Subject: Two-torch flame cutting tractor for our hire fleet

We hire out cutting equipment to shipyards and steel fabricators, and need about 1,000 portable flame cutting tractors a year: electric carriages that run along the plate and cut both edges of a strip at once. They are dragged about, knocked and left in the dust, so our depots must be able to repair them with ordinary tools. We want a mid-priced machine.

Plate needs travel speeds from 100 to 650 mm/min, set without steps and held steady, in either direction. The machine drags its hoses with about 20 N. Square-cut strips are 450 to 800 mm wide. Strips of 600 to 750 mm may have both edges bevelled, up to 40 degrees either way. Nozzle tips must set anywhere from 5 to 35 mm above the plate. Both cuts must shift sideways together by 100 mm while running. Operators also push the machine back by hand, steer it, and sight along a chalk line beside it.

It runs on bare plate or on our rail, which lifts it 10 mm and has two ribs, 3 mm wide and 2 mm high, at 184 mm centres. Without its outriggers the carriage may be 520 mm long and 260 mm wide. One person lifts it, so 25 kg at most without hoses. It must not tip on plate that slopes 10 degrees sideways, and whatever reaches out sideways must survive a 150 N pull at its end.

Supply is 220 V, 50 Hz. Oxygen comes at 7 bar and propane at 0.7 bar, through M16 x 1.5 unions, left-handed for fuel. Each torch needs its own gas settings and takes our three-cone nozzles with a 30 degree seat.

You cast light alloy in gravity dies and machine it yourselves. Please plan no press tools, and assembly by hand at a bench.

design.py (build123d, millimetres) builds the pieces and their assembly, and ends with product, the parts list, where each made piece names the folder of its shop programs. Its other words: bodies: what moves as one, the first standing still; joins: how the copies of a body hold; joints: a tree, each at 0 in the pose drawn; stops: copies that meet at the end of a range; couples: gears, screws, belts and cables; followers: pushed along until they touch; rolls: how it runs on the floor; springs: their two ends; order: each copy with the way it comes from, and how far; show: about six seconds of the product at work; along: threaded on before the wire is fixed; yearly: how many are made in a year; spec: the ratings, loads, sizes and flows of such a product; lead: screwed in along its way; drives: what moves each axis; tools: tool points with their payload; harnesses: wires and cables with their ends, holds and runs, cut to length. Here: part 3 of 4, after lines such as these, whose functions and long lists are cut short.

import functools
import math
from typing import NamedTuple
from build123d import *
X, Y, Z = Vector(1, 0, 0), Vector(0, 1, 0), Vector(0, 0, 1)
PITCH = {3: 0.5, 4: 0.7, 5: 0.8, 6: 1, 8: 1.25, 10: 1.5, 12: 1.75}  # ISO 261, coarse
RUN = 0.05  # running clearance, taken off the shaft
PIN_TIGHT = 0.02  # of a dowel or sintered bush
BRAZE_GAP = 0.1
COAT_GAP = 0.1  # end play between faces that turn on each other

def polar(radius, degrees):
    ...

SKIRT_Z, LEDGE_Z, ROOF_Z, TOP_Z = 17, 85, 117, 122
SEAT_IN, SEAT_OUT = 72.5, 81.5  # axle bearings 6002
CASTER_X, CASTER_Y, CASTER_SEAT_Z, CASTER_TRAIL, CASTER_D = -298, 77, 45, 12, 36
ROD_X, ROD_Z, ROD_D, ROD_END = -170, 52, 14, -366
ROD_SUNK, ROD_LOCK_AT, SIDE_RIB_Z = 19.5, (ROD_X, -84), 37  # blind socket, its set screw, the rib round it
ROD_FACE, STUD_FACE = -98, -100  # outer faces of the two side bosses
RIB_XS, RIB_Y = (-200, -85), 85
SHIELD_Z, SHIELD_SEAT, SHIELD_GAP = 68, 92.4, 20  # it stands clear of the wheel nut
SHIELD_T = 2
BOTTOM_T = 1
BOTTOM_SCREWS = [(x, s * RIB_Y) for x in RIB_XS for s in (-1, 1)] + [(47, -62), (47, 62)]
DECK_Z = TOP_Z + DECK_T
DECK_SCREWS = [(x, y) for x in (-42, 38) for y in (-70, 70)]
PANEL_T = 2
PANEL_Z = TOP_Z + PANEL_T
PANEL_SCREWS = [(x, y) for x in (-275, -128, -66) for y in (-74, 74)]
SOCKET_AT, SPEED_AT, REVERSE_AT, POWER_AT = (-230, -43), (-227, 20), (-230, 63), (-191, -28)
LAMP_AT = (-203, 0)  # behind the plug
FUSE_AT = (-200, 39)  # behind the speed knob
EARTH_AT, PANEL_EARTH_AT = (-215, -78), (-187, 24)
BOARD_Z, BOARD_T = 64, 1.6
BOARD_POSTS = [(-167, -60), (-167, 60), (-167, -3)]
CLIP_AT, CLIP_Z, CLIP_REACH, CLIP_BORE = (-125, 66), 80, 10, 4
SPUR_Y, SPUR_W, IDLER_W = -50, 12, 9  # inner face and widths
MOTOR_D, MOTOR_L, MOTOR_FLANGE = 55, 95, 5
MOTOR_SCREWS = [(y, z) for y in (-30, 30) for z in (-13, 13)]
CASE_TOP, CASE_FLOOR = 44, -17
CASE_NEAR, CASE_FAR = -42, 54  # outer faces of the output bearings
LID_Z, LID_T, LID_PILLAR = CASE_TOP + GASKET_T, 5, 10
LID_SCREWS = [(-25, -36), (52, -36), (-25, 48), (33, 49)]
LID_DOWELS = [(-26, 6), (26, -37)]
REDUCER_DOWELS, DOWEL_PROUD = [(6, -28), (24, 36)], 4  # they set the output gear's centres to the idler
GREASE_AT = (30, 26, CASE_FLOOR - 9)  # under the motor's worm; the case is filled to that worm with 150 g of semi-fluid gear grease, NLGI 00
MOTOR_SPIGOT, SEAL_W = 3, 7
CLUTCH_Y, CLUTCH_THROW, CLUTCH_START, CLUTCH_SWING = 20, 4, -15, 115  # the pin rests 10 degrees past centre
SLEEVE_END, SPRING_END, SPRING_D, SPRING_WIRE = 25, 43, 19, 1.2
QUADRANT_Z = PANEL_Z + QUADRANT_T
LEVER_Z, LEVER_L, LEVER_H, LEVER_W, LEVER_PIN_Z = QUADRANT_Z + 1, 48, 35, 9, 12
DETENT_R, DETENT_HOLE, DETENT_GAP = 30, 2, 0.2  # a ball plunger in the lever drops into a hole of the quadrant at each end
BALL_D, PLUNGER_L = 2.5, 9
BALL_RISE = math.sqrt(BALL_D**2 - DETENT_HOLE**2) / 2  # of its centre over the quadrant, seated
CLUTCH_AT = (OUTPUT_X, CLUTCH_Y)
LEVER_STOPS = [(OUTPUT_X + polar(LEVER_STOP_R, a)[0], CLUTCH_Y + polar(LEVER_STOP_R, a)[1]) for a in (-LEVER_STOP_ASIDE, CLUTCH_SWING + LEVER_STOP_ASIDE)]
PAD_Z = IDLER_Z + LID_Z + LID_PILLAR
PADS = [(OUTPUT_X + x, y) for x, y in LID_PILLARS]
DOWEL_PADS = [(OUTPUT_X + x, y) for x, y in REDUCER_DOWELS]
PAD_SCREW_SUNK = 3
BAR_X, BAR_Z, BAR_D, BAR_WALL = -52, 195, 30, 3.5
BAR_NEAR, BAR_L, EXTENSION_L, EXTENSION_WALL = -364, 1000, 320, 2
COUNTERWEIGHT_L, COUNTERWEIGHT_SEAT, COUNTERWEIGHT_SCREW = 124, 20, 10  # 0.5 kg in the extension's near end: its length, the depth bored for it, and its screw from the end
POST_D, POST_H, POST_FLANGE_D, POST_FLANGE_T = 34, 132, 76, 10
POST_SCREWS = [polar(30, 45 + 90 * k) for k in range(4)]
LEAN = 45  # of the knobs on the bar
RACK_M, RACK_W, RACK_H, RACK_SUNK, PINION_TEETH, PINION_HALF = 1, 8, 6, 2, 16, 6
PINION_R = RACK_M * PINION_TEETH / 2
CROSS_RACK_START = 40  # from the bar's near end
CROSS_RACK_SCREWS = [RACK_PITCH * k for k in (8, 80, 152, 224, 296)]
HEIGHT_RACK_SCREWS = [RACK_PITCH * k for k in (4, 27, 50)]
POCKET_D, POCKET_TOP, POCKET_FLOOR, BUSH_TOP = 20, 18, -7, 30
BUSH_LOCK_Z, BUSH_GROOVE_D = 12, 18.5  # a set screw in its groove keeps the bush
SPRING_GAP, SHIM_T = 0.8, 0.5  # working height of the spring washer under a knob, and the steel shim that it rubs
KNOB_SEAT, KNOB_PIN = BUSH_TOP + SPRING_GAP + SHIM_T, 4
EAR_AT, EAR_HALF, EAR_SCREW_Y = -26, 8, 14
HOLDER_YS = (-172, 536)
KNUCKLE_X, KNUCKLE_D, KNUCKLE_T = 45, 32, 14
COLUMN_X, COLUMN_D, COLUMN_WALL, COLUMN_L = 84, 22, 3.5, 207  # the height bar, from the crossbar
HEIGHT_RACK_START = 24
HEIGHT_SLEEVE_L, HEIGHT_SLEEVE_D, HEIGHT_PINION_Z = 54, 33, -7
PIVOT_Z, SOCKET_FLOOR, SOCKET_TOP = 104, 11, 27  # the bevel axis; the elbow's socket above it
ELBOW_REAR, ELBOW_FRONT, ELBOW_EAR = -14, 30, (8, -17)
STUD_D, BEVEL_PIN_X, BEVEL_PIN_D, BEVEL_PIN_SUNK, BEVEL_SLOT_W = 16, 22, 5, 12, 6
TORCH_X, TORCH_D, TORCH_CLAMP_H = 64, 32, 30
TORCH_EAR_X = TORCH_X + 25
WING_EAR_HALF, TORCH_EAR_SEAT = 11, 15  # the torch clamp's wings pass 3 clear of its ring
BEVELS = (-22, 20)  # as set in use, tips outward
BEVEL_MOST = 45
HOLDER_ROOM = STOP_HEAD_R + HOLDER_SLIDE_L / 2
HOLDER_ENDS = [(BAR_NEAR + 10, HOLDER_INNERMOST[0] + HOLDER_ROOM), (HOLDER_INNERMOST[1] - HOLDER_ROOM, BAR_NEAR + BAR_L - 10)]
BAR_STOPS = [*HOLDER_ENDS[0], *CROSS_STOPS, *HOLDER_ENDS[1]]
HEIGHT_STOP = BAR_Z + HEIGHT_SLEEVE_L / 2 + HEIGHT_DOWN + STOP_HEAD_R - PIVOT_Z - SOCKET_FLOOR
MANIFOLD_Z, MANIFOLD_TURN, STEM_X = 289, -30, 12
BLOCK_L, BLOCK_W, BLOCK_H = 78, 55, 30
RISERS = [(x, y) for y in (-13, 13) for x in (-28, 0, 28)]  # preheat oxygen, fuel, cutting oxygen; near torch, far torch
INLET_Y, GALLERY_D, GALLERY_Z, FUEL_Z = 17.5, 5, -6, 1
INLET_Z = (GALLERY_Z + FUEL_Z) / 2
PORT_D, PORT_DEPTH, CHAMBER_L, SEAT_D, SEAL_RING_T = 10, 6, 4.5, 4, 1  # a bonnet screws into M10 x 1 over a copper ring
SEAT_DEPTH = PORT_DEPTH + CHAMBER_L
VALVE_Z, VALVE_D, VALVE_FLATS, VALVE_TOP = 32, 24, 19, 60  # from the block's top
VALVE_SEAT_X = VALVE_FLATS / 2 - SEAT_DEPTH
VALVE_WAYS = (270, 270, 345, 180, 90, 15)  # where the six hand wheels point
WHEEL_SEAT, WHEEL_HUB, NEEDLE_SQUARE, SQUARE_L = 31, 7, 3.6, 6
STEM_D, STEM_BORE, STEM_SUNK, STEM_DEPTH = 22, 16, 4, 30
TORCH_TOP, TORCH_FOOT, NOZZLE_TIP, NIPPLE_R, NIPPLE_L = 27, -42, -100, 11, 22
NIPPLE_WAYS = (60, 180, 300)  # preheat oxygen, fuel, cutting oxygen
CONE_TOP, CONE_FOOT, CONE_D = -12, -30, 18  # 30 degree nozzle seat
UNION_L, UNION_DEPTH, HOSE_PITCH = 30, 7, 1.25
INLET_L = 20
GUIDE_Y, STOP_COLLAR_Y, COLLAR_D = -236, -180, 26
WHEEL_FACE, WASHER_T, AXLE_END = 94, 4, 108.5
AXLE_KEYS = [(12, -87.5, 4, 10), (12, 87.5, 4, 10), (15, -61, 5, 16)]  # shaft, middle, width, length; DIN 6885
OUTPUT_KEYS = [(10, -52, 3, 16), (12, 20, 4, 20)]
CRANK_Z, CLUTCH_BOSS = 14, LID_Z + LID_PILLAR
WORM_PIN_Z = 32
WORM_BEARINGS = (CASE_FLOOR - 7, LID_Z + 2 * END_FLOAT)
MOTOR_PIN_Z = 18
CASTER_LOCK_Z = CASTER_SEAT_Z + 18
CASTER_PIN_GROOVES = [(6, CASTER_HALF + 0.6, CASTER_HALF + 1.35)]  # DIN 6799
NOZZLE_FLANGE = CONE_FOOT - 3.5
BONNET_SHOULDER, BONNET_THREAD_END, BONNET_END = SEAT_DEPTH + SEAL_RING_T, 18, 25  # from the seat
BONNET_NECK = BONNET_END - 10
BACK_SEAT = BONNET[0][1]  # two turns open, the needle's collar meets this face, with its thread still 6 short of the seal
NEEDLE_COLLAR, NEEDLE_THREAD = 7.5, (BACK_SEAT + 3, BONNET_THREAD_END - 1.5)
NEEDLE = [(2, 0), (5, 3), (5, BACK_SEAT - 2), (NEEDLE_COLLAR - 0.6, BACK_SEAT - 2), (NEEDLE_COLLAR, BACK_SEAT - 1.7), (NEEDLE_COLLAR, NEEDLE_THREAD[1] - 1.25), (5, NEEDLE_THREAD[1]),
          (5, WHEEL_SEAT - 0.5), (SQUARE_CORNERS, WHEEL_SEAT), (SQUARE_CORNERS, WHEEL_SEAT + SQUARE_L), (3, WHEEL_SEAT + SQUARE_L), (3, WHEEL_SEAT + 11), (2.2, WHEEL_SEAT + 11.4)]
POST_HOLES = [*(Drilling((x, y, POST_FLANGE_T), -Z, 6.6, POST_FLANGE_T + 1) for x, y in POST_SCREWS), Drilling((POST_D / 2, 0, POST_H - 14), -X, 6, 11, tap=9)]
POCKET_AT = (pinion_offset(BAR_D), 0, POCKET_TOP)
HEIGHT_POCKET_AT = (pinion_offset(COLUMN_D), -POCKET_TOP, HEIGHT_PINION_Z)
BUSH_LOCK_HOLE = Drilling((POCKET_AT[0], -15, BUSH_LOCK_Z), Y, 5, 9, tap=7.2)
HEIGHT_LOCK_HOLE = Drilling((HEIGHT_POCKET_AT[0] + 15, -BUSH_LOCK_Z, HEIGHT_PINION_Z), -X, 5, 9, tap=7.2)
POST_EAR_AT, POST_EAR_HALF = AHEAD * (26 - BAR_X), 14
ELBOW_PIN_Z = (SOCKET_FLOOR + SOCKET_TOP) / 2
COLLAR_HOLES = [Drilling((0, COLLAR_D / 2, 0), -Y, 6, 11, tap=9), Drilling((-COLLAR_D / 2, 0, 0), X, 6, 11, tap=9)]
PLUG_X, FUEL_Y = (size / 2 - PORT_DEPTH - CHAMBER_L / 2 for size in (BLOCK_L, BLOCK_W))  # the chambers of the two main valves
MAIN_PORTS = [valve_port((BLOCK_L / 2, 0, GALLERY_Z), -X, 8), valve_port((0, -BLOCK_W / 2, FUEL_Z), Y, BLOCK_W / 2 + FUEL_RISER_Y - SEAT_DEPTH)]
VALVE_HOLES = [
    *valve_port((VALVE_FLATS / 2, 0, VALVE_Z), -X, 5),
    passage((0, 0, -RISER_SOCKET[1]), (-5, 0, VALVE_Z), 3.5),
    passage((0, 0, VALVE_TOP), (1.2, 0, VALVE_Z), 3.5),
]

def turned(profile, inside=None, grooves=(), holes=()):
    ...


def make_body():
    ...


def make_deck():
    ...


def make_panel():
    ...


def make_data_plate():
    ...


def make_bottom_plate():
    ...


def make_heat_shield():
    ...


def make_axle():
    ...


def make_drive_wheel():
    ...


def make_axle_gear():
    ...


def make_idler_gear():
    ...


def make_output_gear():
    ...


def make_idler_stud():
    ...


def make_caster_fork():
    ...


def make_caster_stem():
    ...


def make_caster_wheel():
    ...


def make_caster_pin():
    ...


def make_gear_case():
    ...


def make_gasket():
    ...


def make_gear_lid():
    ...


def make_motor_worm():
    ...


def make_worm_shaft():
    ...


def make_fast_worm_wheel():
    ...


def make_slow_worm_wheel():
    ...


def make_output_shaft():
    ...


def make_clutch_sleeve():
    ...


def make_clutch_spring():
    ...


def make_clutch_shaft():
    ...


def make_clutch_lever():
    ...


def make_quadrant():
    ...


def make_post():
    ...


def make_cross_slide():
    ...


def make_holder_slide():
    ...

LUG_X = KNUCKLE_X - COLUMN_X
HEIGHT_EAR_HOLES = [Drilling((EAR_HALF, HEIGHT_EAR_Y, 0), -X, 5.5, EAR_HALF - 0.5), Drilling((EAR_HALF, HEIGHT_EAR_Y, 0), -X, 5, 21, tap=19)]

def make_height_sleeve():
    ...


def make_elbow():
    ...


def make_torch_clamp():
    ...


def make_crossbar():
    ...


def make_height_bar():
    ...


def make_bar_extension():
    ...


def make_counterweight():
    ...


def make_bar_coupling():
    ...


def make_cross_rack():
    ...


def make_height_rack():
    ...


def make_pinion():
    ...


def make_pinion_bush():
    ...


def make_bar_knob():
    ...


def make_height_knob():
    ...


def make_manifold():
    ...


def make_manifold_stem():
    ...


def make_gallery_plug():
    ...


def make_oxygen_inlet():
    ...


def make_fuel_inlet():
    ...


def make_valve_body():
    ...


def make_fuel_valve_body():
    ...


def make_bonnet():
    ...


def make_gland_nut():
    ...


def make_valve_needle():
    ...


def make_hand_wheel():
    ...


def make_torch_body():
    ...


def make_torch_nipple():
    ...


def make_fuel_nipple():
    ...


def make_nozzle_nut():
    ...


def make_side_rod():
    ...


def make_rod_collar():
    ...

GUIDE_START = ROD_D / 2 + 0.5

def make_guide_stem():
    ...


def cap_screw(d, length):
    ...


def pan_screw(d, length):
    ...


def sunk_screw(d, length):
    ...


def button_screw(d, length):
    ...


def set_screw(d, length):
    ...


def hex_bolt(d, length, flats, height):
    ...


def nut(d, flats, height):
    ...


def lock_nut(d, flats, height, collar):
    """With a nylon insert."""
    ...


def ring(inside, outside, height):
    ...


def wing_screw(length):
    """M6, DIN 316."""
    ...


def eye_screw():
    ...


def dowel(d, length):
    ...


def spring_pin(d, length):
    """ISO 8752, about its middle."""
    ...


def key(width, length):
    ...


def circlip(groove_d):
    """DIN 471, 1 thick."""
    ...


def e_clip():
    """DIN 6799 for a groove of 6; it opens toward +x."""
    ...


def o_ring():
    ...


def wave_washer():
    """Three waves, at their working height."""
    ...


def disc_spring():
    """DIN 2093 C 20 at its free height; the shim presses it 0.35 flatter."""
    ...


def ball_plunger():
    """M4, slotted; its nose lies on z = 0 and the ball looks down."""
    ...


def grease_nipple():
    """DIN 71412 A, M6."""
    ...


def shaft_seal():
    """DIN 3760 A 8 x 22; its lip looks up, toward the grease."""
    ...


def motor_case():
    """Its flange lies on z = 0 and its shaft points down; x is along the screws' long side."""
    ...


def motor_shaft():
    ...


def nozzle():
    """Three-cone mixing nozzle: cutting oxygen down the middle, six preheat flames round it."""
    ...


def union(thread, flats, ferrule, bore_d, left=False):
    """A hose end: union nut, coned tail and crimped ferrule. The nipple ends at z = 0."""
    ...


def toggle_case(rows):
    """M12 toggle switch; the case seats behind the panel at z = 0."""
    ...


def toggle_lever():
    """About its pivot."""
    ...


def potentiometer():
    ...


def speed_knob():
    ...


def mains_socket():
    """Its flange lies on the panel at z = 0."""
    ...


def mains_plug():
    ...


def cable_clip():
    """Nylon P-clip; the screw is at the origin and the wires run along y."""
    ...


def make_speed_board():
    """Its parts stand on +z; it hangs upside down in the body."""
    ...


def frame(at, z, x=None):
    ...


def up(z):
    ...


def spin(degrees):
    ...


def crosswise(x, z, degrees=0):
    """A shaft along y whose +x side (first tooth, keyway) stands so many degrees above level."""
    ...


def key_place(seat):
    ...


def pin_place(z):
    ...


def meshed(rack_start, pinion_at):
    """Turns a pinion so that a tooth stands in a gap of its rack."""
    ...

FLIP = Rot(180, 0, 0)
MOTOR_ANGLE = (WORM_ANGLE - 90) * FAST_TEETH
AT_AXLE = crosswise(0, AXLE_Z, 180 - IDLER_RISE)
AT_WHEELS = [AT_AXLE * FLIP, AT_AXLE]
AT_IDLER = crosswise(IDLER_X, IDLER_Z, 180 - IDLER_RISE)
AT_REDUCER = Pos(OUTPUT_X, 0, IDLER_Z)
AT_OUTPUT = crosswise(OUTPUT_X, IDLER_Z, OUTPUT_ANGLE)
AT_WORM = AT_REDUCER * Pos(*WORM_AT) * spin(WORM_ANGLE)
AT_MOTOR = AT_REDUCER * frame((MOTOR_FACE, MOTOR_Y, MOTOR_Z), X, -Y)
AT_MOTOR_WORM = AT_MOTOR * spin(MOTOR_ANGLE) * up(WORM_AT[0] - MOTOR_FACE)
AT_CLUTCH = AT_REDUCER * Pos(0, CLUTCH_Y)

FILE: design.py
AT_DETENT = Pos(*CLUTCH_AT, QUADRANT_Z) * Pos(DETENT_R, 0)
AT_CASTERS = [Pos(CASTER_X, side * CASTER_Y) * spin(180) for side in (-1, 1)]
AT_CASTER_WHEELS = [place * crosswise(-CASTER_TRAIL, CASTER_D / 2) for place in AT_CASTERS]
AT_SLIDES = [Pos(BAR_X, y, BAR_Z) * Rot(0, -LEAN, 0) for y in (0, *HOLDER_YS)]
AT_BAR = crosswise(BAR_X, BAR_Z, LEAN) * up(BAR_NEAR)
AT_SLEEVES = [Pos(BAR_X + COLUMN_X, y - KNUCKLE_T, BAR_Z) for y in HOLDER_YS]
AT_ELBOWS = [place * up(PIVOT_Z - BAR_Z) for place in AT_SLEEVES]
AT_COLUMNS = [place * up(SOCKET_FLOOR) for place in AT_ELBOWS]
AT_CLAMPS = [place * Rot(bevel, 0, 0) for place, bevel in zip(AT_ELBOWS, BEVELS)]
AT_TORCHES = [place * Pos(TORCH_X, 0) for place in AT_CLAMPS]
AT_NIPPLES = [place * Pos(*polar(NIPPLE_R, way), TORCH_TOP) * spin(way + 30) for place in AT_TORCHES for way in NIPPLE_WAYS]
AT_PINIONS = [*(place * Pos(POCKET_AT[0], 0) * meshed(BAR_NEAR + CROSS_RACK_START, y) for place, y in zip(AT_SLIDES, (0, *HOLDER_YS))),
              *(place * frame((HEIGHT_POCKET_AT[0], 0, HEIGHT_PINION_Z), -Y, X) * meshed(PIVOT_Z + SOCKET_FLOOR + HEIGHT_RACK_START, BAR_Z + HEIGHT_PINION_Z) for place in AT_SLEEVES)]
AT_BUSH_LOCKS = [place * frame(Vector(hole.at) + hole.along * (15 - BUSH_GROOVE_D / 2 - 6), -hole.along)
                 for places, hole in ((AT_SLIDES, BUSH_LOCK_HOLE), (AT_SLEEVES, HEIGHT_LOCK_HOLE)) for place in places]
AT_MANIFOLD = up(MANIFOLD_Z) * spin(MANIFOLD_TURN) * Pos(-STEM_X, 0)
AT_RISERS = [AT_MANIFOLD * Pos(x, y, BLOCK_H / 2) * spin(way) for (x, y), way in zip(RISERS, VALVE_WAYS)]
AT_VALVES = [*(place * frame((VALVE_SEAT_X, 0, VALVE_Z), X, Y) for place in AT_RISERS),
             AT_MANIFOLD * frame((BLOCK_L / 2 - SEAT_DEPTH, 0, GALLERY_Z), X, Y), AT_MANIFOLD * frame((0, SEAT_DEPTH - BLOCK_W / 2, FUEL_Z), -Y, X)]
VALVES = ["near preheat", "near fuel", "near cutting", "far preheat", "far fuel", "far cutting", "main oxygen", "main fuel"]
FUEL_LINES, OXYGEN_LINES = ([k for k, name in enumerate(VALVES[:6]) if ("fuel" in name) == fuel] for fuel in (True, False))
AT_INLETS = [AT_MANIFOLD * frame((-BLOCK_L / 2, y, INLET_Z), -X, Z) for y in (INLET_Y, -INLET_Y)]

AT_SOCKET = Pos(*SOCKET_AT, PANEL_Z)
AT_SPEED = Pos(*SPEED_AT, TOP_Z) * spin(90)
AT_POWER, AT_REVERSE = Pos(*POWER_AT, TOP_Z) * spin(90), Pos(*REVERSE_AT, TOP_Z)
AT_PANEL_EARTH = Pos(*PANEL_EARTH_AT, TOP_Z) * FLIP
AT_CLIP = Pos(*CLIP_AT, CLIP_Z) * FLIP * spin(90)
POWER_TABS, REVERSE_TABS = (-9.5, 0), (-9.5, 0, 9.5)
TOGGLE_PIVOT, TOGGLE_TILT = 7.8, 10

if __name__ == "__main__":
    wheel, caster_fork, caster_stem, caster_wheel, caster_pin = make_drive_wheel(), make_caster_fork(), make_caster_stem(), make_caster_wheel(), make_caster_pin()
    holder_slide, height_sleeve, height_bar, height_rack, elbow = make_holder_slide(), make_height_sleeve(), make_height_bar(), make_height_rack(), make_elbow()
    torch_clamp, torch_body, torch_nipple, nozzle_nut, cutting_nozzle = make_torch_clamp(), make_torch_body(), make_torch_nipple(), make_nozzle_nut(), nozzle()
    pinion, pinion_bush, bar_knob, height_knob, rod_collar = make_pinion(), make_pinion_bush(), make_bar_knob(), make_height_knob(), make_rod_collar()
    valve_body, bonnet, gland_nut, needle, hand_wheel = make_valve_body(), make_bonnet(), make_gland_nut(), make_valve_needle(), make_hand_wheel()
    fuel_valve_body, fuel_nipple, fuel_union = make_fuel_valve_body(), make_fuel_nipple(), union(12, 15, 15, 5, left=True)
    hose_end, cover_screw, lock_washer = union(12, 15, 15, 5), pan_screw(4, 10), ring(4.3, 8, 0.5)
    assembly = Compound(children=[
        make_body(),  # Body-1
        up(TOP_Z) * make_deck(),  # Deck-1
        *[Pos(x, y, DECK_Z) * pan_screw(6, 14) for x, y in DECK_SCREWS],  # Deck screw
        up(TOP_Z) * make_panel(),  # Panel-1
        *[Pos(x, y, PANEL_Z) * cover_screw for x, y in PANEL_SCREWS],  # Panel screw
        up(PANEL_Z) * make_data_plate(),  # Data plate-1
        up(SKIRT_Z - BOTTOM_T) * make_bottom_plate(),  # Bottom plate-1
        *[Pos(x, y, SKIRT_Z - BOTTOM_T) * FLIP * cover_screw for x, y in BOTTOM_SCREWS],  # Bottom screw
        frame((0, SHIELD_SEAT + SHIELD_GAP + SHIELD_T, 0), -Y, X) * make_heat_shield(),  # Heat shield-1
        *[frame((x, SHIELD_SEAT, SHIELD_Z), Y) * ring(6.4, 12, SHIELD_GAP) for x in RIB_XS],  # Shield spacer
        *[frame((x, SHIELD_SEAT + SHIELD_GAP + SHIELD_T, SHIELD_Z), Y) * hex_bolt(6, 35, 10, 4) for x in RIB_XS],  # Shield bolt
        AT_AXLE * make_axle(),  # Axle-1
        *[place * up(SEAT_IN) * ring(20.5, 32, 9) for place in AT_WHEELS],  # Axle bearing
        *[place * up(SEAT_IN) * ring(15, 20.4, 9) for place in AT_WHEELS],  # Axle bearing inner ring
        *[place * wheel for place in AT_WHEELS],  # Drive wheel
        *[AT_AXLE * key_place(seat) * key(*seat[2:]) for seat in AXLE_KEYS[:2]],  # Wheel key
        *[place * up(WHEEL_FACE) * ring(8.4, 21, WASHER_T) for place in AT_WHEELS],  # Wheel washer
        *[place * up(WHEEL_FACE + WASHER_T) * lock_nut(8, 13, 6.8, 2.4) for place in AT_WHEELS],  # Wheel nut
        AT_AXLE * up(SPUR_Y) * FLIP * make_axle_gear(),  # Axle gear-1
        AT_AXLE * key_place(AXLE_KEYS[2]) * key(*AXLE_KEYS[2][2:]),  # Axle gear key-1
        AT_IDLER * make_idler_stud(),  # Idler stud-1
        AT_IDLER * up(SPUR_Y) * FLIP * make_idler_gear(),  # Idler gear-1
        AT_IDLER * up(SPUR_Y - SPUR_W) * ring(12, 16 + PIN_TIGHT, SPUR_W),  # Idler bush-1
        AT_IDLER * up(SPUR_Y + COAT_GAP) * circlip(11.5),  # Idler circlip-1
        AT_REDUCER * make_gear_case(),  # Gear case-1
        AT_REDUCER * up(CASE_TOP) * make_gasket(),  # Gasket-1
        AT_REDUCER * up(LID_Z) * make_gear_lid(),  # Gear lid-1
        *[AT_REDUCER * Pos(x, y, LID_Z + LID_T) * cap_screw(4, 12) for x, y in LID_SCREWS],  # Lid screw
        *[AT_REDUCER * Pos(x, y, CASE_TOP - 6) * dowel(4, 10) for x, y in LID_DOWELS],  # Lid dowel
        *[Pos(x, y, PAD_Z + DOWEL_PROUD - 10) * dowel(4, 10) for x, y in DOWEL_PADS],  # Reducer dowel
        *[Pos(x, y, TOP_Z - PAD_SCREW_SUNK) * button_screw(5, 12) for x, y in PADS],  # Reducer screw
        AT_REDUCER * Pos(GREASE_AT) * FLIP * grease_nipple(),  # Grease nipple-1
        AT_OUTPUT * make_output_shaft(),  # Output shaft-1
        *[AT_OUTPUT * up(y) * ring(15.2, 26, 8) for y in (CASE_NEAR, CASE_FAR - 8)],  # Output bearing
        *[AT_OUTPUT * up(y) * ring(10, 15.1, 8) for y in (CASE_NEAR, CASE_FAR - 8)],  # Output bearing inner ring
        AT_OUTPUT * up(SPUR_Y) * FLIP * make_output_gear(),  # Output gear-1
        AT_OUTPUT * key_place(OUTPUT_KEYS[0]) * key(*OUTPUT_KEYS[0][2:]),  # Output gear key-1
        AT_OUTPUT * key_place(OUTPUT_KEYS[1]) * key(*OUTPUT_KEYS[1][2:]),  # Clutch key-1
        *[AT_OUTPUT * up(y) * circlip(9.6) for y in (SPUR_Y - SPUR_W - 1, CASE_FAR)],  # Output circlip
        AT_OUTPUT * make_slow_worm_wheel(),  # Slow worm wheel-1
        AT_OUTPUT * make_clutch_sleeve(),  # Clutch sleeve-1
        AT_OUTPUT * up(SLEEVE_END) * make_clutch_spring(),  # Clutch spring-1
        AT_CLUTCH * make_clutch_shaft(),  # Clutch shaft-1
        AT_CLUTCH * Pos(*polar(CLUTCH_THROW, CLUTCH_START), CRANK_Z - 4.5) * dowel(5, 10),  # Clutch pin-1
        AT_CLUTCH * up(CLUTCH_BOSS) * e_clip(),  # Clutch clip-1
        Pos(*CLUTCH_AT, LEVER_Z) * make_clutch_lever(),  # Clutch lever-1
        Pos(*CLUTCH_AT, LEVER_Z) * pin_place(LEVER_PIN_Z) * spring_pin(3, 20),  # Lever pin-1
        Pos(*CLUTCH_AT, PANEL_Z) * make_quadrant(),  # Quadrant-1
        *[Pos(x, y, QUADRANT_Z) * cap_screw(4, 10) for x, y in LEVER_STOPS],  # Lever stop
        AT_DETENT * up(DETENT_GAP) * ball_plunger(),  # Detent plunger-1
        AT_DETENT * up(BALL_RISE) * Sphere(BALL_D / 2),  # Detent ball-1
        AT_WORM * make_worm_shaft(),  # Worm shaft-1
        *[AT_WORM * up(z) * ring(12.6, 22, 7) for z in WORM_BEARINGS],  # Worm bearing
        *[AT_WORM * up(z) * ring(8, 12.5, 7) for z in WORM_BEARINGS],  # Worm bearing inner ring
        AT_WORM * make_fast_worm_wheel(),  # Fast worm wheel-1
        AT_WORM * pin_place(WORM_PIN_Z) * spring_pin(3, 16),  # Worm wheel pin-1
        AT_MOTOR * motor_case(),  # Motor-1
        AT_MOTOR * spin(MOTOR_ANGLE) * motor_shaft(),  # Motor shaft-1
        AT_MOTOR * up(-MOTOR_SPIGOT) * FLIP * shaft_seal(),  # Motor seal-1
        AT_MOTOR_WORM * make_motor_worm(),  # Motor worm-1
        AT_MOTOR_WORM * pin_place(MOTOR_PIN_Z) * spring_pin(3, 12),  # Motor worm pin-1
        *[AT_MOTOR * Pos(y, z, MOTOR_FLANGE) * lock_washer for y, z in MOTOR_SCREWS],  # Motor lock washer
        *[AT_MOTOR * Pos(y, z, MOTOR_FLANGE + 0.5) * cap_screw(4, 12) for y, z in MOTOR_SCREWS],  # Motor screw
        *[place * caster_fork for place in AT_CASTERS],  # Caster fork
        *[place * caster_stem for place in AT_CASTERS],  # Caster stem
        *[place * frame((15.7, 0, CASTER_LOCK_Z), X) * set_screw(6, 12) for place in AT_CASTERS],  # Caster lock screw
        *[place * caster_wheel for place in AT_CASTER_WHEELS],  # Caster wheel
        *[place * caster_pin for place in AT_CASTER_WHEELS],  # Caster pin
        *[place * up(CASTER_PIN_GROOVES[0][1]) * e_clip() for place in AT_CASTER_WHEELS],  # Caster clip
        up(DECK_Z) * make_post(),  # Post-1
        *[Pos(x, y, DECK_Z + POST_FLANGE_T) * cap_screw(6, 25) for x, y in POST_SCREWS],  # Post screw
        AT_SLIDES[0] * make_cross_slide(),  # Cross slide-1
        AT_SLIDES[0] * frame(POST_EAR_AT - Y * POST_EAR_HALF, -Y) * cap_screw(8, 25),  # Post clamp screw-1
        *[place * Pos(EAR_AT, side * EAR_SCREW_Y, EAR_HALF) * cap_screw(5, 16) for place in AT_SLIDES for side in (-1, 1)],  # Friction screw
        *[place * frame(HEIGHT_EAR_HOLES[0].at, X) * cap_screw(5, 16) for place in AT_SLEEVES],  # Friction screw
        AT_BAR * make_crossbar(),  # Crossbar-1
        AT_BAR * Pos(BAR_D / 2 - RACK_SUNK, 0, CROSS_RACK_START) * make_cross_rack(),  # Cross rack-1
        *[AT_BAR * frame((1.04 - BAR_D / 2, 0, CROSS_RACK_START + z), -X) * sunk_screw(3, 30) for z in CROSS_RACK_SCREWS],  # Cross rack screw
        AT_BAR * make_bar_coupling(),  # Bar coupling-1
        AT_BAR * make_bar_extension(),  # Bar extension-1
        AT_BAR * up(-EXTENSION_L) * make_counterweight(),  # Counterweight-1
        AT_BAR * frame((0, BAR_D / 2, COUNTERWEIGHT_SCREW - EXTENSION_L), Y) * cap_screw(4, 12),  # Counterweight screw-1
        AT_BAR * frame((0, (BAR_D - RUN) / 2, BAR_STOPS[0] - BAR_NEAR), Y) * cap_screw(4, 12),  # Coupling screw-1
        *[AT_BAR * frame((0, (BAR_D - RUN) / 2, y - BAR_NEAR), Y) * cap_screw(4, 5) for y in BAR_STOPS[1:]],  # Stop screw
        *[place * frame((0, (COLUMN_D - RUN) / 2, HEIGHT_STOP), Y) * cap_screw(4, 5) for place in AT_COLUMNS],  # Stop screw
        *[place * holder_slide for place in AT_SLIDES[1:]],  # Holder slide
        *[place * height_sleeve for place in AT_SLEEVES],  # Height sleeve
        *[place * frame((LUG_X, -KNUCKLE_T / 2, 0), -Y) * cap_screw(8, 25) for place in AT_SLEEVES],  # Knuckle screw
        *[place * height_bar for place in AT_COLUMNS],  # Height bar
        *[place * Pos(COLUMN_D / 2 - RACK_SUNK, 0, HEIGHT_RACK_START) * height_rack for place in AT_COLUMNS],  # Height rack
        *[place * frame((1.04 - COLUMN_D / 2, 0, HEIGHT_RACK_START + z), -X) * sunk_screw(3, 22) for place in AT_COLUMNS for z in HEIGHT_RACK_SCREWS],  # Height rack screw
        *[place * pinion for place in AT_PINIONS],  # Pinion
        *[place * pinion_bush for place in AT_PINIONS],  # Pinion bush
        *[place * set_screw(5, 6) for place in AT_BUSH_LOCKS],  # Bush lock screw
        *[place * up(BUSH_TOP) * wave_washer() for place in AT_PINIONS[:3]],  # Wave washer
        *[place * up(BUSH_TOP) * disc_spring() for place in AT_PINIONS[3:]],  # Disc spring
        *[place * up(KNOB_SEAT - SHIM_T) * ring(10.1, 16, SHIM_T) for place in AT_PINIONS],  # Knob shim
        *[place * up(KNOB_SEAT) * bar_knob for place in AT_PINIONS[:3]],  # Bar knob
        *[place * up(KNOB_SEAT) * height_knob for place in AT_PINIONS[3:]],  # Height knob
        *[place * pin_place(KNOB_SEAT + KNOB_PIN) * spring_pin(3, 16) for place in AT_PINIONS],  # Knob pin
        *[place * elbow for place in AT_ELBOWS],  # Elbow
        *[place * pin_place(ELBOW_PIN_Z) * spring_pin(4, 30) for place in AT_ELBOWS],  # Elbow pin
        *[place * frame((ELBOW_EAR[0], -WING_EAR_HALF, ELBOW_EAR[1]), -Y, X) * wing_screw(20) for place in AT_ELBOWS],  # Wing screw
        *[place * frame((TORCH_EAR_X, -TORCH_EAR_SEAT, 0), -Y, Z) * wing_screw(25) for place in AT_CLAMPS],  # Torch wing screw
        *[place * torch_clamp for place in AT_CLAMPS],  # Torch clamp
        *[place * Pos(BEVEL_PIN_X, 0, STUD_D / 2 - BEVEL_PIN_SUNK) * dowel(BEVEL_PIN_D, 18) for place in AT_CLAMPS],  # Bevel pin
        *[place * torch_body for place in AT_TORCHES],  # Torch body
        *[AT_NIPPLES[k] * torch_nipple for k in OXYGEN_LINES],  # Torch nipple
        *[AT_NIPPLES[k] * fuel_nipple for k in FUEL_LINES],  # Fuel nipple
        *[place * cutting_nozzle for place in AT_TORCHES],  # Nozzle
        *[place * nozzle_nut for place in AT_TORCHES],  # Nozzle nut
        AT_MANIFOLD * make_manifold(),  # Manifold-1
        up(MANIFOLD_Z) * make_manifold_stem(),  # Manifold stem-1
        frame((STEM_D / 2 - BRAZE_GAP / 2 + 6, 0, DECK_Z + POST_HOLES[-1].at[2]), X) * set_screw(6, 6),  # Manifold lock screw-1
        *[AT_MANIFOLD * frame(at, out) * make_gallery_plug() for at, out in (((PLUG_X, BLOCK_W / 2, INLET_Z), Y), ((-BLOCK_L / 2, 0, GALLERY_Z), -X))],  # Gallery plug
        AT_INLETS[0] * make_oxygen_inlet(),  # Oxygen inlet-1
        AT_INLETS[1] * make_fuel_inlet(),  # Fuel inlet-1
        *[AT_RISERS[k] * valve_body for k in OXYGEN_LINES],  # Valve body
        *[AT_RISERS[k] * fuel_valve_body for k in FUEL_LINES],  # Fuel valve body
        *[place * up(SEAT_DEPTH) * ring(10.2, 13.5, SEAL_RING_T) for place in AT_VALVES],  # Bonnet ring
        *[place * bonnet for place in AT_VALVES],  # Bonnet
        *[place * needle for place in AT_VALVES],  # Valve needle
        *[place * up(BONNET_END - 1) * o_ring() for place in AT_VALVES],  # Needle seal
        *[place * gland_nut for place in AT_VALVES],  # Gland nut
        *[place * up(WHEEL_SEAT) * hand_wheel for place, name in zip(AT_VALVES, VALVES) if "fuel" not in name],  # Oxygen wheel
        *[place * up(WHEEL_SEAT) * hand_wheel for place, name in zip(AT_VALVES, VALVES) if "fuel" in name],  # Fuel wheel
        *[place * up(WHEEL_SEAT + WHEEL_HUB) * lock_nut(3, 5.5, 2.4, 1.6) for place in AT_VALVES],  # Valve nut
        *[AT_RISERS[k] * up(VALVE_TOP) * hose_end for k in OXYGEN_LINES],  # Hose end
        *[AT_NIPPLES[k] * up(NIPPLE_L) * hose_end for k in OXYGEN_LINES],  # Hose end
        *[AT_RISERS[k] * up(VALVE_TOP) * fuel_union for k in FUEL_LINES],  # Fuel union
        *[AT_NIPPLES[k] * up(NIPPLE_L) * fuel_union for k in FUEL_LINES],  # Fuel union
        AT_INLETS[0] * up(INLET_L) * union(16, 19, 17, 6),  # Oxygen hose end-1
        AT_INLETS[1] * up(INLET_L) * union(16, 19, 17, 6, left=True),  # Fuel hose end-1
        crosswise(ROD_X, ROD_Z) * up(ROD_FACE) * make_side_rod(),  # Side rod-1
        Pos(*ROD_LOCK_AT, ROD_Z - (ROD_D - RUN) / 2 - 8) * FLIP * set_screw(6, 8),  # Rod lock screw-1
        *[frame((ROD_X, y, ROD_Z), -Y, X) * rod_collar for y in (STOP_COLLAR_Y, GUIDE_Y)],  # Rod collar
        frame((ROD_X - (ROD_D - RUN) / 2 - 16, STOP_COLLAR_Y, ROD_Z), -X, Y) * eye_screw(),  # Eye screw-1
        Pos(ROD_X, GUIDE_Y, ROD_Z + (ROD_D - RUN) / 2 + 40) * spin(90) * wing_screw(40),  # Guide screw-1
        Pos(ROD_X, GUIDE_Y, ROD_Z) * make_guide_stem(),  # Guide stem-1
        frame((ROD_X - COLLAR_D / 2, GUIDE_Y, ROD_Z), -X) * nut(6, 10, 3),  # Guide nut-1
        up(BOARD_Z) * FLIP * make_speed_board(),  # Speed board-1
        *[Pos(x, y, BOARD_Z - BOARD_T) * FLIP * pan_screw(3, 8) for x, y in BOARD_POSTS],  # Board screw
        Pos(*EARTH_AT, BOARD_Z) * FLIP * lock_washer,  # Earth lock washer-1
        Pos(*PANEL_EARTH_AT, PANEL_Z) * pan_screw(4, 12),  # Panel earth stud-1
        AT_PANEL_EARTH * lock_washer,  # Earth lock washer-2
        *[AT_PANEL_EARTH * up(z) * nut(4, 7, 3.2) for z in (0.5, 4.6)],  # Earth nut
        Pos(*EARTH_AT, BOARD_Z - 1.4) * FLIP * cover_screw,  # Earth screw-1
        AT_CLIP * cable_clip(),  # Cable clip-1
        AT_CLIP * up(2.4) * cover_screw,  # Clip screw-1
        AT_SOCKET * mains_socket(),  # Mains socket-1
        AT_SOCKET * up(-PANEL_T - 3) * spin(30) * nut(24, 27, 3),  # Socket nut-1
        AT_SOCKET * mains_plug(),  # Mains plug-1
        AT_SPEED * potentiometer(),  # Potentiometer-1
        AT_SPEED * up(-1.4) * dowel(6, 21.4),  # Potentiometer shaft-1
        AT_SPEED * up(PANEL_T) * nut(8, 11, 2.5),  # Potentiometer nut-1
        AT_SPEED * up(PANEL_T + 1) * speed_knob(),  # Speed knob-1
        AT_POWER * toggle_case(POWER_TABS),  # Power switch-1
        AT_POWER * up(TOGGLE_PIVOT) * Rot(0, TOGGLE_TILT, 0) * toggle_lever(),  # Power switch lever-1
        AT_REVERSE * toggle_case(REVERSE_TABS),  # Reversing switch-1
        AT_REVERSE * up(TOGGLE_PIVOT) * Rot(0, TOGGLE_TILT, 0) * toggle_lever(),  # Reversing switch lever-1
        *[place * up(PANEL_T) * nut(12, 14, 2.5) for place in (AT_POWER, AT_REVERSE)],  # Panel nut
        Pos(*FUSE_AT, TOP_Z - 2.5) * nut(12, 14, 2.5),  # Panel nut-3
        Pos(*FUSE_AT, PANEL_Z) * turned([(10, -28), (10, -12), (12, -12), (12, 0), (15, 0), (15, 2), (11, 2), (10, 4)]),  # Fuse holder-1
        Pos(*LAMP_AT, PANEL_Z) * turned([(9, -30), (10, -29.5), (10, 0), (12, 0), (12, 1.2), (6.5, 1.8), (4, 3.1)]),  # Lamp-1
        Pos(*LAMP_AT, TOP_Z - 2) * nut(10, 13, 2),  # Lamp nut-1
    ])


# ---- Product

def made(material, finish, *names, **more):
    return {name: {"folder": name.lower().replace(" ", "_"), "material": material, "finish": finish, **more} for name in names}


def standard(size, *names):
    return {name: {"bought": size} for name in names}


def unit(name, material, finish, grams, *threads, **more):
    return {"bought": name, "material": material, "finish": finish, "grams": grams, **({"threads": list(threads)} if threads else {}), **more}


def male(d, pitch, start, end):
    return {"male": True, "d": d, "pitch": pitch, "from": [0, 0, start], "to": [0, 0, end]}


def female(d, pitch, start, end, **more):
    return {**male(d, pitch, start, end), "male": False, **more}


def tapped(hole):
    return {"male": False, "d": hole.d, "pitch": hole.pitch or PITCH[hole.d], "from": hole.at, "to": Vector(hole.at) + hole.along * hole.tap}


def slotted_pin(d, length):
    return unit(f"slotted spring pin ISO 8752 {d} x {length}, heavy duty", "spring steel", "oiled spring steel", round(0.0037 * d * d * length, 1), flexible=True)


def parallel_key(width, length):
    return unit(f"parallel key DIN6885 A {width} x {width} x {length}, steel C45", "steel C45", "bright steel", round(0.0073 * width * width * length, 1))


def sealed_bearing(name, size, outer_grams, inner_grams):
    return {name + part: unit(f"deep groove ball bearing {size}, sealed both sides", "bearing steel 100Cr6", "bright steel", grams) for part, grams in ((" bearing", outer_grams), (" bearing inner ring", inner_grams))}


def each(name, *numbers):
    """each("Pin", 3) is Pin-1 to Pin-3; each("Pin", 2, 3) is Pin-2 to Pin-3."""
    return [f"{name}-{k}" for k in range(numbers[0] if numbers[1:] else 1, numbers[-1] + 1)]


def nth(k, *names):
    return [f"{name}-{k}" for name in names]


def by_gas(oxygen, fuel, sets=1):
    """The copies on the six gas lines, in the order of the valves."""
    return [f"{fuel}-{2 * n + FUEL_LINES.index(k) + 1}" if k in FUEL_LINES else f"{oxygen}-{4 * n + OXYGEN_LINES.index(k) + 1}" for n in range(sets) for k in range(6)]


def point(place, x=0, y=0, z=0):
    return (place * Pos(x, y, z)).position


def way(place, x=0, y=0, z=1):
    return point(place, x, y, z) - place.position


def put(copies, direction, travel):
    return {"put": [copies] if isinstance(copies, str) else copies, "from": direction, "travel": travel}


def group(name, first, *later):
    return {"group": name, "steps": [{"put": [first] if isinstance(first, str) else first}, *later]}


def hinge(name, on, moves, place, **more):
    return {"name": name, "type": "hinge", "on": on, "moves": moves, "at": point(place), "axis": way(place), **more}


def slide(name, on, moves, place, axis, travel, **more):
    return {"name": name, "type": "slide", "on": on, "moves": moves, "at": point(place), "axis": axis, "range": travel, **more}


SIDES = [(1, "near"), (2, "far")]
KNOBS = ["cross", "near slide", "far slide", "near height", "far height"]
KNOB_COPIES = each("Bar knob", 3) + each("Height knob", 2)
KNOB_SPRINGS = each("Wave washer", 3) + each("Disc spring", 2)  # a disc presses with 225 N and holds 0.3 N m; a torch's weight asks 0.12
KNOB_BODIES = ["carriage", "near holder", "far holder", "near holder", "far holder"]
KNOB_RACKS = ["Cross rack-1"] * 3 + each("Height rack", 2)
KNOB_FEEDS = [sign * math.radians(PINION_R) for sign in (-1, 1, 1, -1, -1)]  # mm a degree
VALVE_WHEELS = ["Oxygen wheel-1", "Fuel wheel-1", "Oxygen wheel-2", "Oxygen wheel-3", "Fuel wheel-2", "Oxygen wheel-4", "Oxygen wheel-5", "Fuel wheel-3"]
VALVE_SEATS = by_gas("Valve body", "Fuel valve body") + ["Manifold-1"] * 2
NIPPLES, UNIONS = by_gas("Torch nipple", "Fuel nipple"), by_gas("Hose end", "Fuel union", 2)  # six unions on the valves, then six on the torches
HOLDER_TRAVELS = [(first + HOLDER_ROOM - y, last - HOLDER_ROOM - y) for (first, last), y in zip(HOLDER_ENDS, HOLDER_YS)]
HOLDER_STOPS = [("Coupling screw-1", "Stop screw-1"), ("Stop screw-4", "Stop screw-5")]
BEVEL_TRAVELS = [(-BEVEL_MOST - bevel, BEVEL_MOST - bevel) for bevel in BEVELS]
BODY_PAINT, HOLDER_PAINT = "#b9b48c paint", "#57504a paint"


def knob_steps(k):
    """Pinion, bush, spring washer, shim and knob are pinned together; the unit slips in by hand, finding the rack's teeth, and a set screw keeps it."""
    place, name = AT_PINIONS[k - 1], KNOBS[k - 1] + " knob"
    return [group(name, f"Pinion-{k}", put(f"Pinion bush-{k}", way(place), 45), *(put(copy, way(place), 20) for copy in (KNOB_SPRINGS[k - 1], f"Knob shim-{k}", KNOB_COPIES[k - 1])),
                  put(f"Knob pin-{k}", way(place, 0, 1, 0), 40)),
            put("@" + name, way(place), 30), put(f"Bush lock screw-{k}", way(AT_BUSH_LOCKS[k - 1]), 12)]


def holder_steps(k, side):
    clamp, torch, outward = AT_CLAMPS[k - 1], AT_TORCHES[k - 1], Y * (2 * k - 3)
    return [
        group(side + " holder", f"Holder slide-{k}", put(each("Friction screw", 2 * k + 1, 2 * k + 2), way(AT_SLIDES[0]), 25), put(f"Height sleeve-{k}", -Y, 50),
              put(f"Knuckle screw-{k}", -Y, 40), put(f"Friction screw-{6 + k}", X, 40)),
        put(f"@{side} holder", outward, 240),
        group(side + " column", f"Height bar-{k}", put(f"Height rack-{k}", X, 10), put(each("Height rack screw", 3 * k - 2, 3 * k), -X, 30), put(f"Elbow-{k}", -Z, 25), put(nth(k, "Elbow pin", "Wing screw"), -Y, 40)),
        put(f"@{side} column", -Z, 170), put(f"Stop screw-{5 + k}", Y, 15), *knob_steps(1 + k), *knob_steps(3 + k),
        put(f"Torch clamp-{k}", X, 50), put(f"Bevel pin-{k}", way(clamp), 22), put(f"Torch wing screw-{k}", way(clamp, 0, -1, 0), 35),
        group(side + " torch", f"Torch body-{k}", put(NIPPLES[3 * k - 3:3 * k], way(torch), 15), put(f"Nozzle-{k}", -way(torch), 35), put(f"Nozzle nut-{k}", -way(torch), 75)),
        put(f"@{side} torch", way(torch), 125)]


def caster_steps(k, side):
    return [group(side + " caster", f"Caster fork-{k}", put(f"Caster stem-{k}", Z, 10), put(f"Caster wheel-{k}", -Z, 35), put(f"Caster pin-{k}", Y, 30), put(f"Caster clip-{k}", X, 12)),
            put(f"@{side} caster", -Z, 60), put(f"Caster lock screw-{k}", -X, 25)]


def valve_steps(k):
    """The needle enters its bonnet from inside, so it cannot be screwed out; the whole insert unscrews, and the seat can be recut."""
    out, name = way(AT_VALVES[k - 1]), VALVES[k - 1] + " insert"
    return [group(name, f"Bonnet-{k}", put(f"Valve needle-{k}", -out, 40), put(f"Bonnet ring-{k}", -out, 15)), put("@" + name, out, 15),
            *(put(copy, out, 30) for copy in (*nth(k, "Needle seal", "Gland nut"), VALVE_WHEELS[k - 1], f"Valve nut-{k}"))]


def bearing(name, k):
    return nth(k, name + " bearing", name + " bearing inner ring")


# ---- Wiring and hoses
# Mains, 220 V 50 Hz 0.7 A rms: cord, plug, socket, fuse T 0.8 A in the live core, two-pole switch, then the lamp and J1 of the speed board. Earth: socket to a screw of its own in the body and a stud in the panel, both over serrated washers.
# Armature, 35 ohm, 5 to 95 V mean, 0.3 A mean and 0.7 A rms, pulses of 5.5 A when reversed at speed: thyristor bridge (5 A rms) and limiting resistor of the board, J2, reversing switch, motor.
# Direction: with its red lead positive the motor turns clockwise, seen from its shaft, and drives ahead; the carriage runs the way the reversing lever points.
# Speed: potentiometer on J3, across the board's 12 V zener rail; clockwise is faster.
# There is no brake, encoder or sensor: the worms hold the carriage, and the power switch stops it.

def soldered(copy, place, pins, out=-Z):
    at = {name: point(place, *p) for name, p in pins.items()}
    return {"on": copy, "by": "solder", "at": sum(at.values(), Vector()) / len(at), "out": out, "pins": at}


def toggle_tabs(rows):
    return {str(k): (x, y, -28) for k, (y, x) in enumerate(((y, x) for y in (-5.25, 5.25) for x in rows), 1)}


def reversing_tabs(pins):
    return soldered("Reversing switch-1", AT_REVERSE, {pin: toggle_tabs(REVERSE_TABS)[pin] for pin in pins})


def terminal(reference):
    """The panel is soldered on the bench; its leads are screwed to the board from below."""
    return {"board": "Speed board-1", "ref": reference, "after": "Earth screw-1"}


def fitting(copy, place, nipple_end):
    return {"on": copy, "by": "fitting", "at": point(place, z=nipple_end + UNION_L), "out": way(place)}


def trailing(x, y, d):
    """It goes on along the plate, to the cylinders or the wall socket."""
    return {"by": "open", "at": (x, y, d / 2 + 0.5), "out": X}


def hose(name, colour, d, start, length, way_points, end):
    kind = f"{colour} rubber {'fuel gas' if 'fuel' in name.lower() else 'oxygen'} hose ISO 3821"
    return {"name": name, "ends": {"a": start, "b": end}, "runs": [["a", length, *way_points, "b"]], "cables": [{"kind": kind, "d": d, "from": "a", "to": "b"}]}


TORCH_HOSES = [  # length and way; with every slide run out and the tip bevelled fully inward, the near torch needs 680 and the far one 850
    (690, [(-15, 0, 490), (15, -25, 532), (85, -150, 525), (120, -185, 445), (125, -155, 345), (108, -132, 240)]),
    (680, [(0, -35, 525), (5, -100, 565), (0, -170, 537), (5, -195, 465), (52, -170, 340), (78, -150, 260)]),
    (680, [(14, -75, 530), (36, -167, 555), (70, -220, 495), (82, -215, 440), (88, -178, 345), (95, -157, 285)]),
    (865, [(-18, 32, 500), (0, 62, 540), (50, 187, 520), (134, 328, 465), (160, 446, 406), (140, 488, 335)]),
    (865, [(4, 22, 502), (20, 55, 540), (72, 182, 512), (156, 325, 450), (176, 436, 386), (112, 474, 275)]),
    (865, [(26, 10, 505), (42, 48, 542), (94, 175, 506), (176, 312, 438), (180, 416, 366), (128, 458, 270)]),
]
HARNESSES = [
    {"name": "Mains loom", "after": "Speed knob-1",
     "ends": {"socket": soldered("Mains socket-1", AT_SOCKET, {name: (*polar(6, 120 * k), -22) for k, name in enumerate(("N", "L", "PE"))}),
              "fuse": soldered("Fuse holder-1", Pos(*FUSE_AT, PANEL_Z), {"1": (-2.5, 0, -28), "2": (2.5, 0, -28)}),
              "lamp": {**soldered("Lamp-1", Pos(*LAMP_AT, PANEL_Z), {"1": (-2, 0, -30), "2": (2, 0, -30)}), "by": "lead"},
              "switch": soldered("Power switch-1", AT_POWER, toggle_tabs(POWER_TABS)),
              "board": terminal("J1"),
              "earth": {"on": "Earth screw-1", "by": "ring M4", "at": (*EARTH_AT, BOARD_Z - 0.5), "out": Vector(-1, 2, 0).normalized(), "row": -Z, "after": "Earth screw-1"},
              "panel": {"on": "Panel earth stud-1", "by": "ring M4", "at": point(AT_PANEL_EARTH, z=3.7), "out": -Y, "row": -Z}},
     "holds": {"rear": {"at": (-226, -36, 62), "along": Vector(1, 1, 0).normalized()}, "middle": {"at": (-208, -20, 58), "along": Y}, "front": {"at": (-206, -6, 66), "along": Vector(0, 1, 1).normalized()}},
     "runs": [["socket", 44, "rear"], ["earth", 38, "rear"], ["rear", 26, "middle"], ["switch", 46, "middle"], ["board", 33, "middle"], ["middle", 18, "front"], ["front", 32, "lamp"], ["front", 62, "fuse"],
              ["front", 66, (-191, -2, 100), "panel"]],
     "wires": [["L", "socket.L", "fuse.1", "0.75 mm2 brown", 0.7], ["L1", "fuse.2", "switch.1", "0.5 mm2 brown", 0.7], ["N", "socket.N", "switch.3", "0.75 mm2 blue", 0.7],
               ["L2", "switch.2", "board.1", "0.5 mm2 brown", 0.7], ["N2", "switch.4", "board.2", "0.5 mm2 blue", 0.7],
               ["L2", "switch.2", "lamp.1", "0.5 mm2 brown", 0.01], ["N2", "switch.4", "lamp.2", "0.5 mm2 blue", 0.01], ["PE", "socket.PE", "earth.1", "0.75 mm2 green-yellow"],
               ["PE", "socket.PE", "panel.1", "0.75 mm2 green-yellow"]]},
    {"name": "Armature leads", "after": "Speed knob-1",
     "ends": {"board": terminal("J2"), "switch": reversing_tabs("36")},
     "runs": [["board", 70, "switch"]],
     "wires": [["ARM-", "board.1", "switch.3", "0.5 mm2 black", 0.7], ["ARM+", "board.2", "switch.6", "0.5 mm2 red", 0.7]]},

    {"name": "Motor lead", "after": "Earth screw-1",  # it pulls off the switch, so that motor and panel come out without a soldering iron
     "ends": {"switch": {**reversing_tabs("25"), "by": "spade 6.3"},
              "motor": {"on": "Motor-1", "by": "lead", "at": point(AT_MOTOR, -MOTOR_D / 2, 0, 22), "out": Y, "row": X, "pitch": 2.5}},
     "holds": {"clip": {"by": "Cable clip-1", "at": point(AT_CLIP, -CLIP_REACH, 0, CLIP_BORE / 2 + 1.2), "along": X}},
     "runs": [{"via": ["switch", 132, (-222, 66, 52), (-200, 69, 52), (-167, 73, 68), "clip"], "cover": "sleeve"}, {"via": ["clip", 112, (-85, 68, 78), (-55, 64, 82), "motor"], "cover": "sleeve"}],
     "wires": [["M1", "switch.2", "motor.1", "0.5 mm2 red", 0.7], ["M2", "switch.5", "motor.2", "0.5 mm2 black", 0.7]]},
    {"name": "Cross links", "after": "Panel nut-2",  # from each end of the reversing switch to the other pole
     "ends": {"back": reversing_tabs("14"), "ahead": reversing_tabs("36")},
     "runs": [["back", 32, "ahead"]],
     "wires": [["ARM+", "back.1", "ahead.6", "0.5 mm2 red", 0.7], ["ARM-", "back.4", "ahead.3", "0.5 mm2 black", 0.7]]},
    {"name": "Speed leads", "after": "Speed knob-1",
     "ends": {"board": terminal("J3"), "pot": soldered("Potentiometer-1", AT_SPEED, {"1": (-7.5, -20.5, -3.8), "2": (0, -20.5, -3.8), "3": (7.5, -20.5, -3.8)})},
     "runs": [{"via": ["board", 80, "pot"], "cover": "twisted"}],
     "wires": [["TOP", "board.1", "pot.3", "0.5 mm2 white", 0.01], ["WIPER", "board.2", "pot.2", "0.5 mm2 yellow", 0.01], ["FOOT", "board.3", "pot.1", "0.5 mm2 grey", 0.01]]},
    {"name": "Mains cord",
     "ends": {"plug": {"on": "Mains plug-1", "by": "mould", "at": point(AT_SOCKET, z=80), "out": Z}, "wall": trailing(-520, 108, 7)},
     "holds": {"handle": {"tie": "Body-1", "at": (-322, -76, TOP_Z + 2.8), "along": -X}},
     "runs": [["plug", 335, (-226, -58, 240), (-210, -90, 222), (-200, -112, 175), (-208, -115, 130), (-240, -102, 115), (-285, -82, 125),
               "handle", 440, (-372, -76, 120), (-392, -78, 85), (-385, -80, 50), (-360, -65, 14), (-345, -17, 5), (-358, 51, 5), (-416, 99, 5), "wall"]],
     "cables": [{"kind": "3x0.75 black rubber cable H05RN-F", "d": 7, "from": "plug", "to": "wall", "cores": [["L", "1", "1", "brown", 0.7], ["N", "2", "2", "blue", 0.7], ["PE", "3", "3", "green-yellow", 0]]}]},
    *(hose(f"{name} hose".capitalize(), "dark red" if "fuel" in name else "black", 13, fitting(UNIONS[k], AT_RISERS[k], VALVE_TOP), *TORCH_HOSES[k], fitting(UNIONS[k + 6], AT_NIPPLES[k], NIPPLE_L))
      for k, name in enumerate(VALVES[:6])),
    hose("Oxygen supply hose", "black", 15, fitting("Oxygen hose end-1", AT_INLETS[0], INLET_L), 640, [(-125, 115, 255), (-150, 140, 205), (-180, 150, 130), (-226, 150, 50), (-320, 148, 9)], trailing(-520, 142, 15)),
    hose("Fuel supply hose", "dark brown", 15, fitting("Fuel hose end-1", AT_INLETS[1], INLET_L), 655, [(-150, 85, 255), (-165, 118, 205), (-172, 126, 125), (-215, 130, 35), (-330, 128, 9)], trailing(-520, 124, 15)),
]

product = {
    "name": "Two-torch portable flame cutting tractor",
    "yearly": 1000,
    "pieces": {
        **made("aluminium A356", BODY_PAINT, "Body"),
        **made("aluminium 5052-H32", BODY_PAINT, "Deck"),
        **made("aluminium 5052-H32", "anodised aluminium", "Panel", "Data plate"),
        **made("stainless spring steel 301", "stainless steel", "Quadrant"),
        **made("galvanised steel DX51D", "zinc steel", "Bottom plate", "Heat shield"),
        **made("aluminium A356", "aluminium", "Gear case", "Gear lid"),
        **made("aluminium A356", HOLDER_PAINT, "Post", "Cross slide", "Holder slide", "Height sleeve", "Elbow", "Torch clamp", "Clutch lever"),
        **made("aluminium A380", "aluminium", "Bar knob", "Height knob"),
        **made("card", "grey card", "Gasket"),
        **made("steel C45", "bright steel", "Axle gear", "Idler gear", "Output gear", "Output shaft", "Clutch sleeve"),
        **made("case-hardening steel 16MnCr5", "bright steel", "Worm shaft", "Motor worm"),
        **made("steel C45", "blackened steel", "Axle", "Cross rack", "Height rack", "Pinion"),
        **made("steel C45", "yellow zinc steel", "Drive wheel", "Idler stud"),
        **made("phosphor bronze", "bronze", "Fast worm wheel", "Slow worm wheel"),
        **made("spring steel", "spring steel", "Clutch spring"),
        **made("free-cutting steel 11SMnPb30", "zinc steel", "Clutch shaft", "Side rod", "Counterweight"),
        **made("free-cutting steel 11SMnPb30", "blackened steel", "Caster wheel", "Caster pin"),
        **made("free-cutting steel 11SMnPb30", "zinc steel", "Rod collar", threads=[tapped(hole) for hole in COLLAR_HOLES]),
        **made("mild steel S235", "zinc steel", "Caster fork", "Caster stem"),
        **made("mild steel S235", "zinc steel", "Guide stem", threads=[{**male(6, 1, 0, 0), "from": [-GUIDE_START, 0, 0], "to": [-GUIDE_START - 14, 0, 0]}]),
        **made("mild steel S235", "chrome", "Crossbar", "Bar extension"),
        **made("mild steel S235", "steel", "Height bar"),
        **made("aluminium 6061-T6", "aluminium", "Bar coupling"),
        **made("brass C360", "brass", "Pinion bush", "Manifold stem", "Gallery plug", "Oxygen inlet", "Fuel inlet", "Torch nipple", "Fuel nipple"),
        **made("brass C360", "brass", "Manifold", threads=[tapped(port[0]) for port in MAIN_PORTS]),
        **made("brass C360", "brass", "Valve body", "Fuel valve body", threads=[tapped(VALVE_HOLES[0])]),
        **made("brass C360", "brass", "Bonnet", threads=[female(6, 1, BACK_SEAT, BONNET_THREAD_END), male(PORT_D, 1, BACK_SEAT, SEAT_DEPTH), male(12, 1, BONNET_NECK + 1.5, BONNET_END - 2.5)]),
        **made("brass C360", "brass", "Gland nut", threads=[female(12, 1, BONNET_END - 8, BONNET_END - 2)]),
        **made("brass C360", "brass", "Torch body", threads=[female(22, 1.5, TORCH_FOOT, CONE_FOOT - 3)]),
        **made("brass C360", "brass", "Nozzle nut", threads=[male(22, 1.5, TORCH_FOOT + 0.5, NOZZLE_FLANGE)]),
        **made("stainless steel 303", "stainless steel", "Valve needle", threads=[male(6, 1, *NEEDLE_THREAD), male(3, PITCH[3], WHEEL_SEAT + WHEEL_HUB, NEEDLE[-1][1])]),
        **made("PA6-GF30", "#27407f plastic", "Oxygen wheel", folder="hand_wheel"),
        **made("PA6-GF30", "#a3241f plastic", "Fuel wheel", folder="hand_wheel"),
        **made("FR4", "green", "Speed board"),
        **sealed_bearing("Axle", "6002-2RS, 15 x 32 x 9", 22, 8),
        **sealed_bearing("Output", "6000-2RS, 10 x 26 x 8", 14, 5),
        **sealed_bearing("Worm", "608-2RS, 8 x 22 x 7", 9, 3),
        **standard("ISO7045 M3x8", "Board screw"),
        **standard("ISO7045 M4x10", "Panel screw", "Bottom screw", "Earth screw", "Clip screw"),
        **standard("ISO7045 M4x12", "Panel earth stud"),
        **standard("ISO7045 M6x14", "Deck screw"),
        **standard("ISO4017 M6x35", "Shield bolt"),
        **standard("ISO4762 M4x5", "Stop screw"),
        **standard("ISO4762 M4x10", "Lever stop"),
        **standard("ISO4762 M4x12", "Lid screw", "Motor screw", "Coupling screw", "Counterweight screw"),
        **standard("ISO4762 M5x16", "Friction screw"),
        **standard("ISO4762 M6x25", "Post screw"),
        **standard("ISO4762 M8x25", "Knuckle screw", "Post clamp screw"),
        **standard("ISO10642 M3x22", "Height rack screw"),
        **standard("ISO10642 M3x30", "Cross rack screw"),
        **standard("ISO7380 M5x12", "Reducer screw"),
        **standard("ISO4026 M5x6", "Bush lock screw"),
        **standard("ISO4026 M6x6", "Manifold lock screw"),
        **standard("ISO4026 M6x8", "Rod lock screw"),
        **standard("ISO4032 M4", "Earth nut"),
        **standard("ISO10511 M3", "Valve nut"),
        **standard("ISO4035 M6", "Guide nut"),
        **standard("ISO7040 M8", "Wheel nut"),
        **standard("DIN6799 6", "Clutch clip", "Caster clip"),
        **standard("ISO2338 4x10", "Lid dowel", "Reducer dowel"),
        **standard("ISO2338 5x18", "Bevel pin"),
        **standard("ISO2338 5x10", "Clutch pin"),
        "Needle seal": {"bought": "ORING 5x1.5", "material": "rubber FKM"},
        "Bonnet ring": unit("copper sealing ring DIN 7603 A 10 x 13.5 x 1", "copper", "copper", 0.55),
        "Wave washer": unit("wave spring washer 10 x 16 x 0.2, for 10 mm shaft, 30 N at 0.8 high", "spring steel", "spring steel", 0.19, flexible=True),
        "Disc spring": unit("disc spring DIN 2093 C 20, 20 x 10.2 x 0.5, free height 1.15", "spring steel", "blackened spring steel", 0.9, flexible=True),
        "Knob shim": unit("shim ring DIN 988 10 x 16 x 0.5", "spring steel", "bright steel", 0.5),
        "Motor seal": unit("radial shaft seal DIN 3760 A 8 x 22 x 7, NBR", "rubber NBR", "black rubber", 3),
        "Grease nipple": unit("grease nipple DIN 71412 A M6 x 1", "steel", "zinc steel", 3, male(6, 1, -5.5, 0)),
        "Detent plunger": unit("spring ball plunger M4 x 9, slotted, with locking patch, 8.5 to 14 N", "steel", "blackened steel", 0.6, male(4, PITCH[4], 0, PLUNGER_L)),
        "Detent ball": unit("spring ball plunger M4 x 9, slotted, with locking patch, 8.5 to 14 N", "bearing steel 100Cr6", "bright steel", 0.06),
        "Wheel key": parallel_key(4, 10), "Axle gear key": parallel_key(5, 16), "Output gear key": parallel_key(3, 16), "Clutch key": parallel_key(4, 20),
        "Motor worm pin": slotted_pin(3, 12), "Worm wheel pin": slotted_pin(3, 16), "Knob pin": slotted_pin(3, 16), "Lever pin": slotted_pin(3, 20), "Elbow pin": slotted_pin(4, 30),
        "Idler circlip": unit("shaft circlip DIN 471 12 x 1, groove 11.5 x 1.1", "spring steel", "blackened spring steel", 0.5, flexible=True),
        "Output circlip": unit("shaft circlip DIN 471 10 x 1, groove 9.6 x 1.1", "spring steel", "blackened spring steel", 0.4, flexible=True),
        "Idler bush": unit("sintered bronze bush 12 x 16 x 12", "sintered bronze", "bronze", 7),
        **{name: unit("serrated lock washer DIN 6798 A 4.3", "spring steel", "zinc steel", 0.15) for name in ("Earth lock washer", "Motor lock washer")},
        "Caster lock screw": unit("socket set screw M6 x 12 with nylon locking patch", "steel", "blackened steel", 2, male(6, 1, -12, 0)),
        "Wheel washer": unit("thick washer DIN 7349 M8, 8.4 x 21 x 4, zinc steel", "steel", "zinc steel", 9),
        "Shield spacer": unit(f"round steel spacer M6 x {SHIELD_GAP}, bore 6.4, outside 12", "steel", "zinc steel", 13),
        "Wing screw": unit("wing screw M6 x 20, DIN 316, zinc steel", "steel", "zinc steel", 15, male(6, 1, -20, 0)),
        "Torch wing screw": unit("wing screw M6 x 25, DIN 316, zinc steel", "steel", "zinc steel", 16, male(6, 1, -25, 0)),
        "Guide screw": unit("wing screw M6 x 40, DIN 316, zinc steel", "steel", "zinc steel", 19, male(6, 1, -40, 0)),
        "Eye screw": unit("ring-head thumb screw M6 x 16, zinc steel", "steel", "zinc steel", 11, male(6, 1, -16, 0)),
        "Motor": unit("permanent-magnet DC motor 55ZYT, flanged, 110 V 24 W 0.5 A 3600 rpm", "steel", "black paint", 1070),
        "Motor shaft": unit("permanent-magnet DC motor 55ZYT, flanged, 110 V 24 W 0.5 A 3600 rpm", "steel", "bright steel", 27),
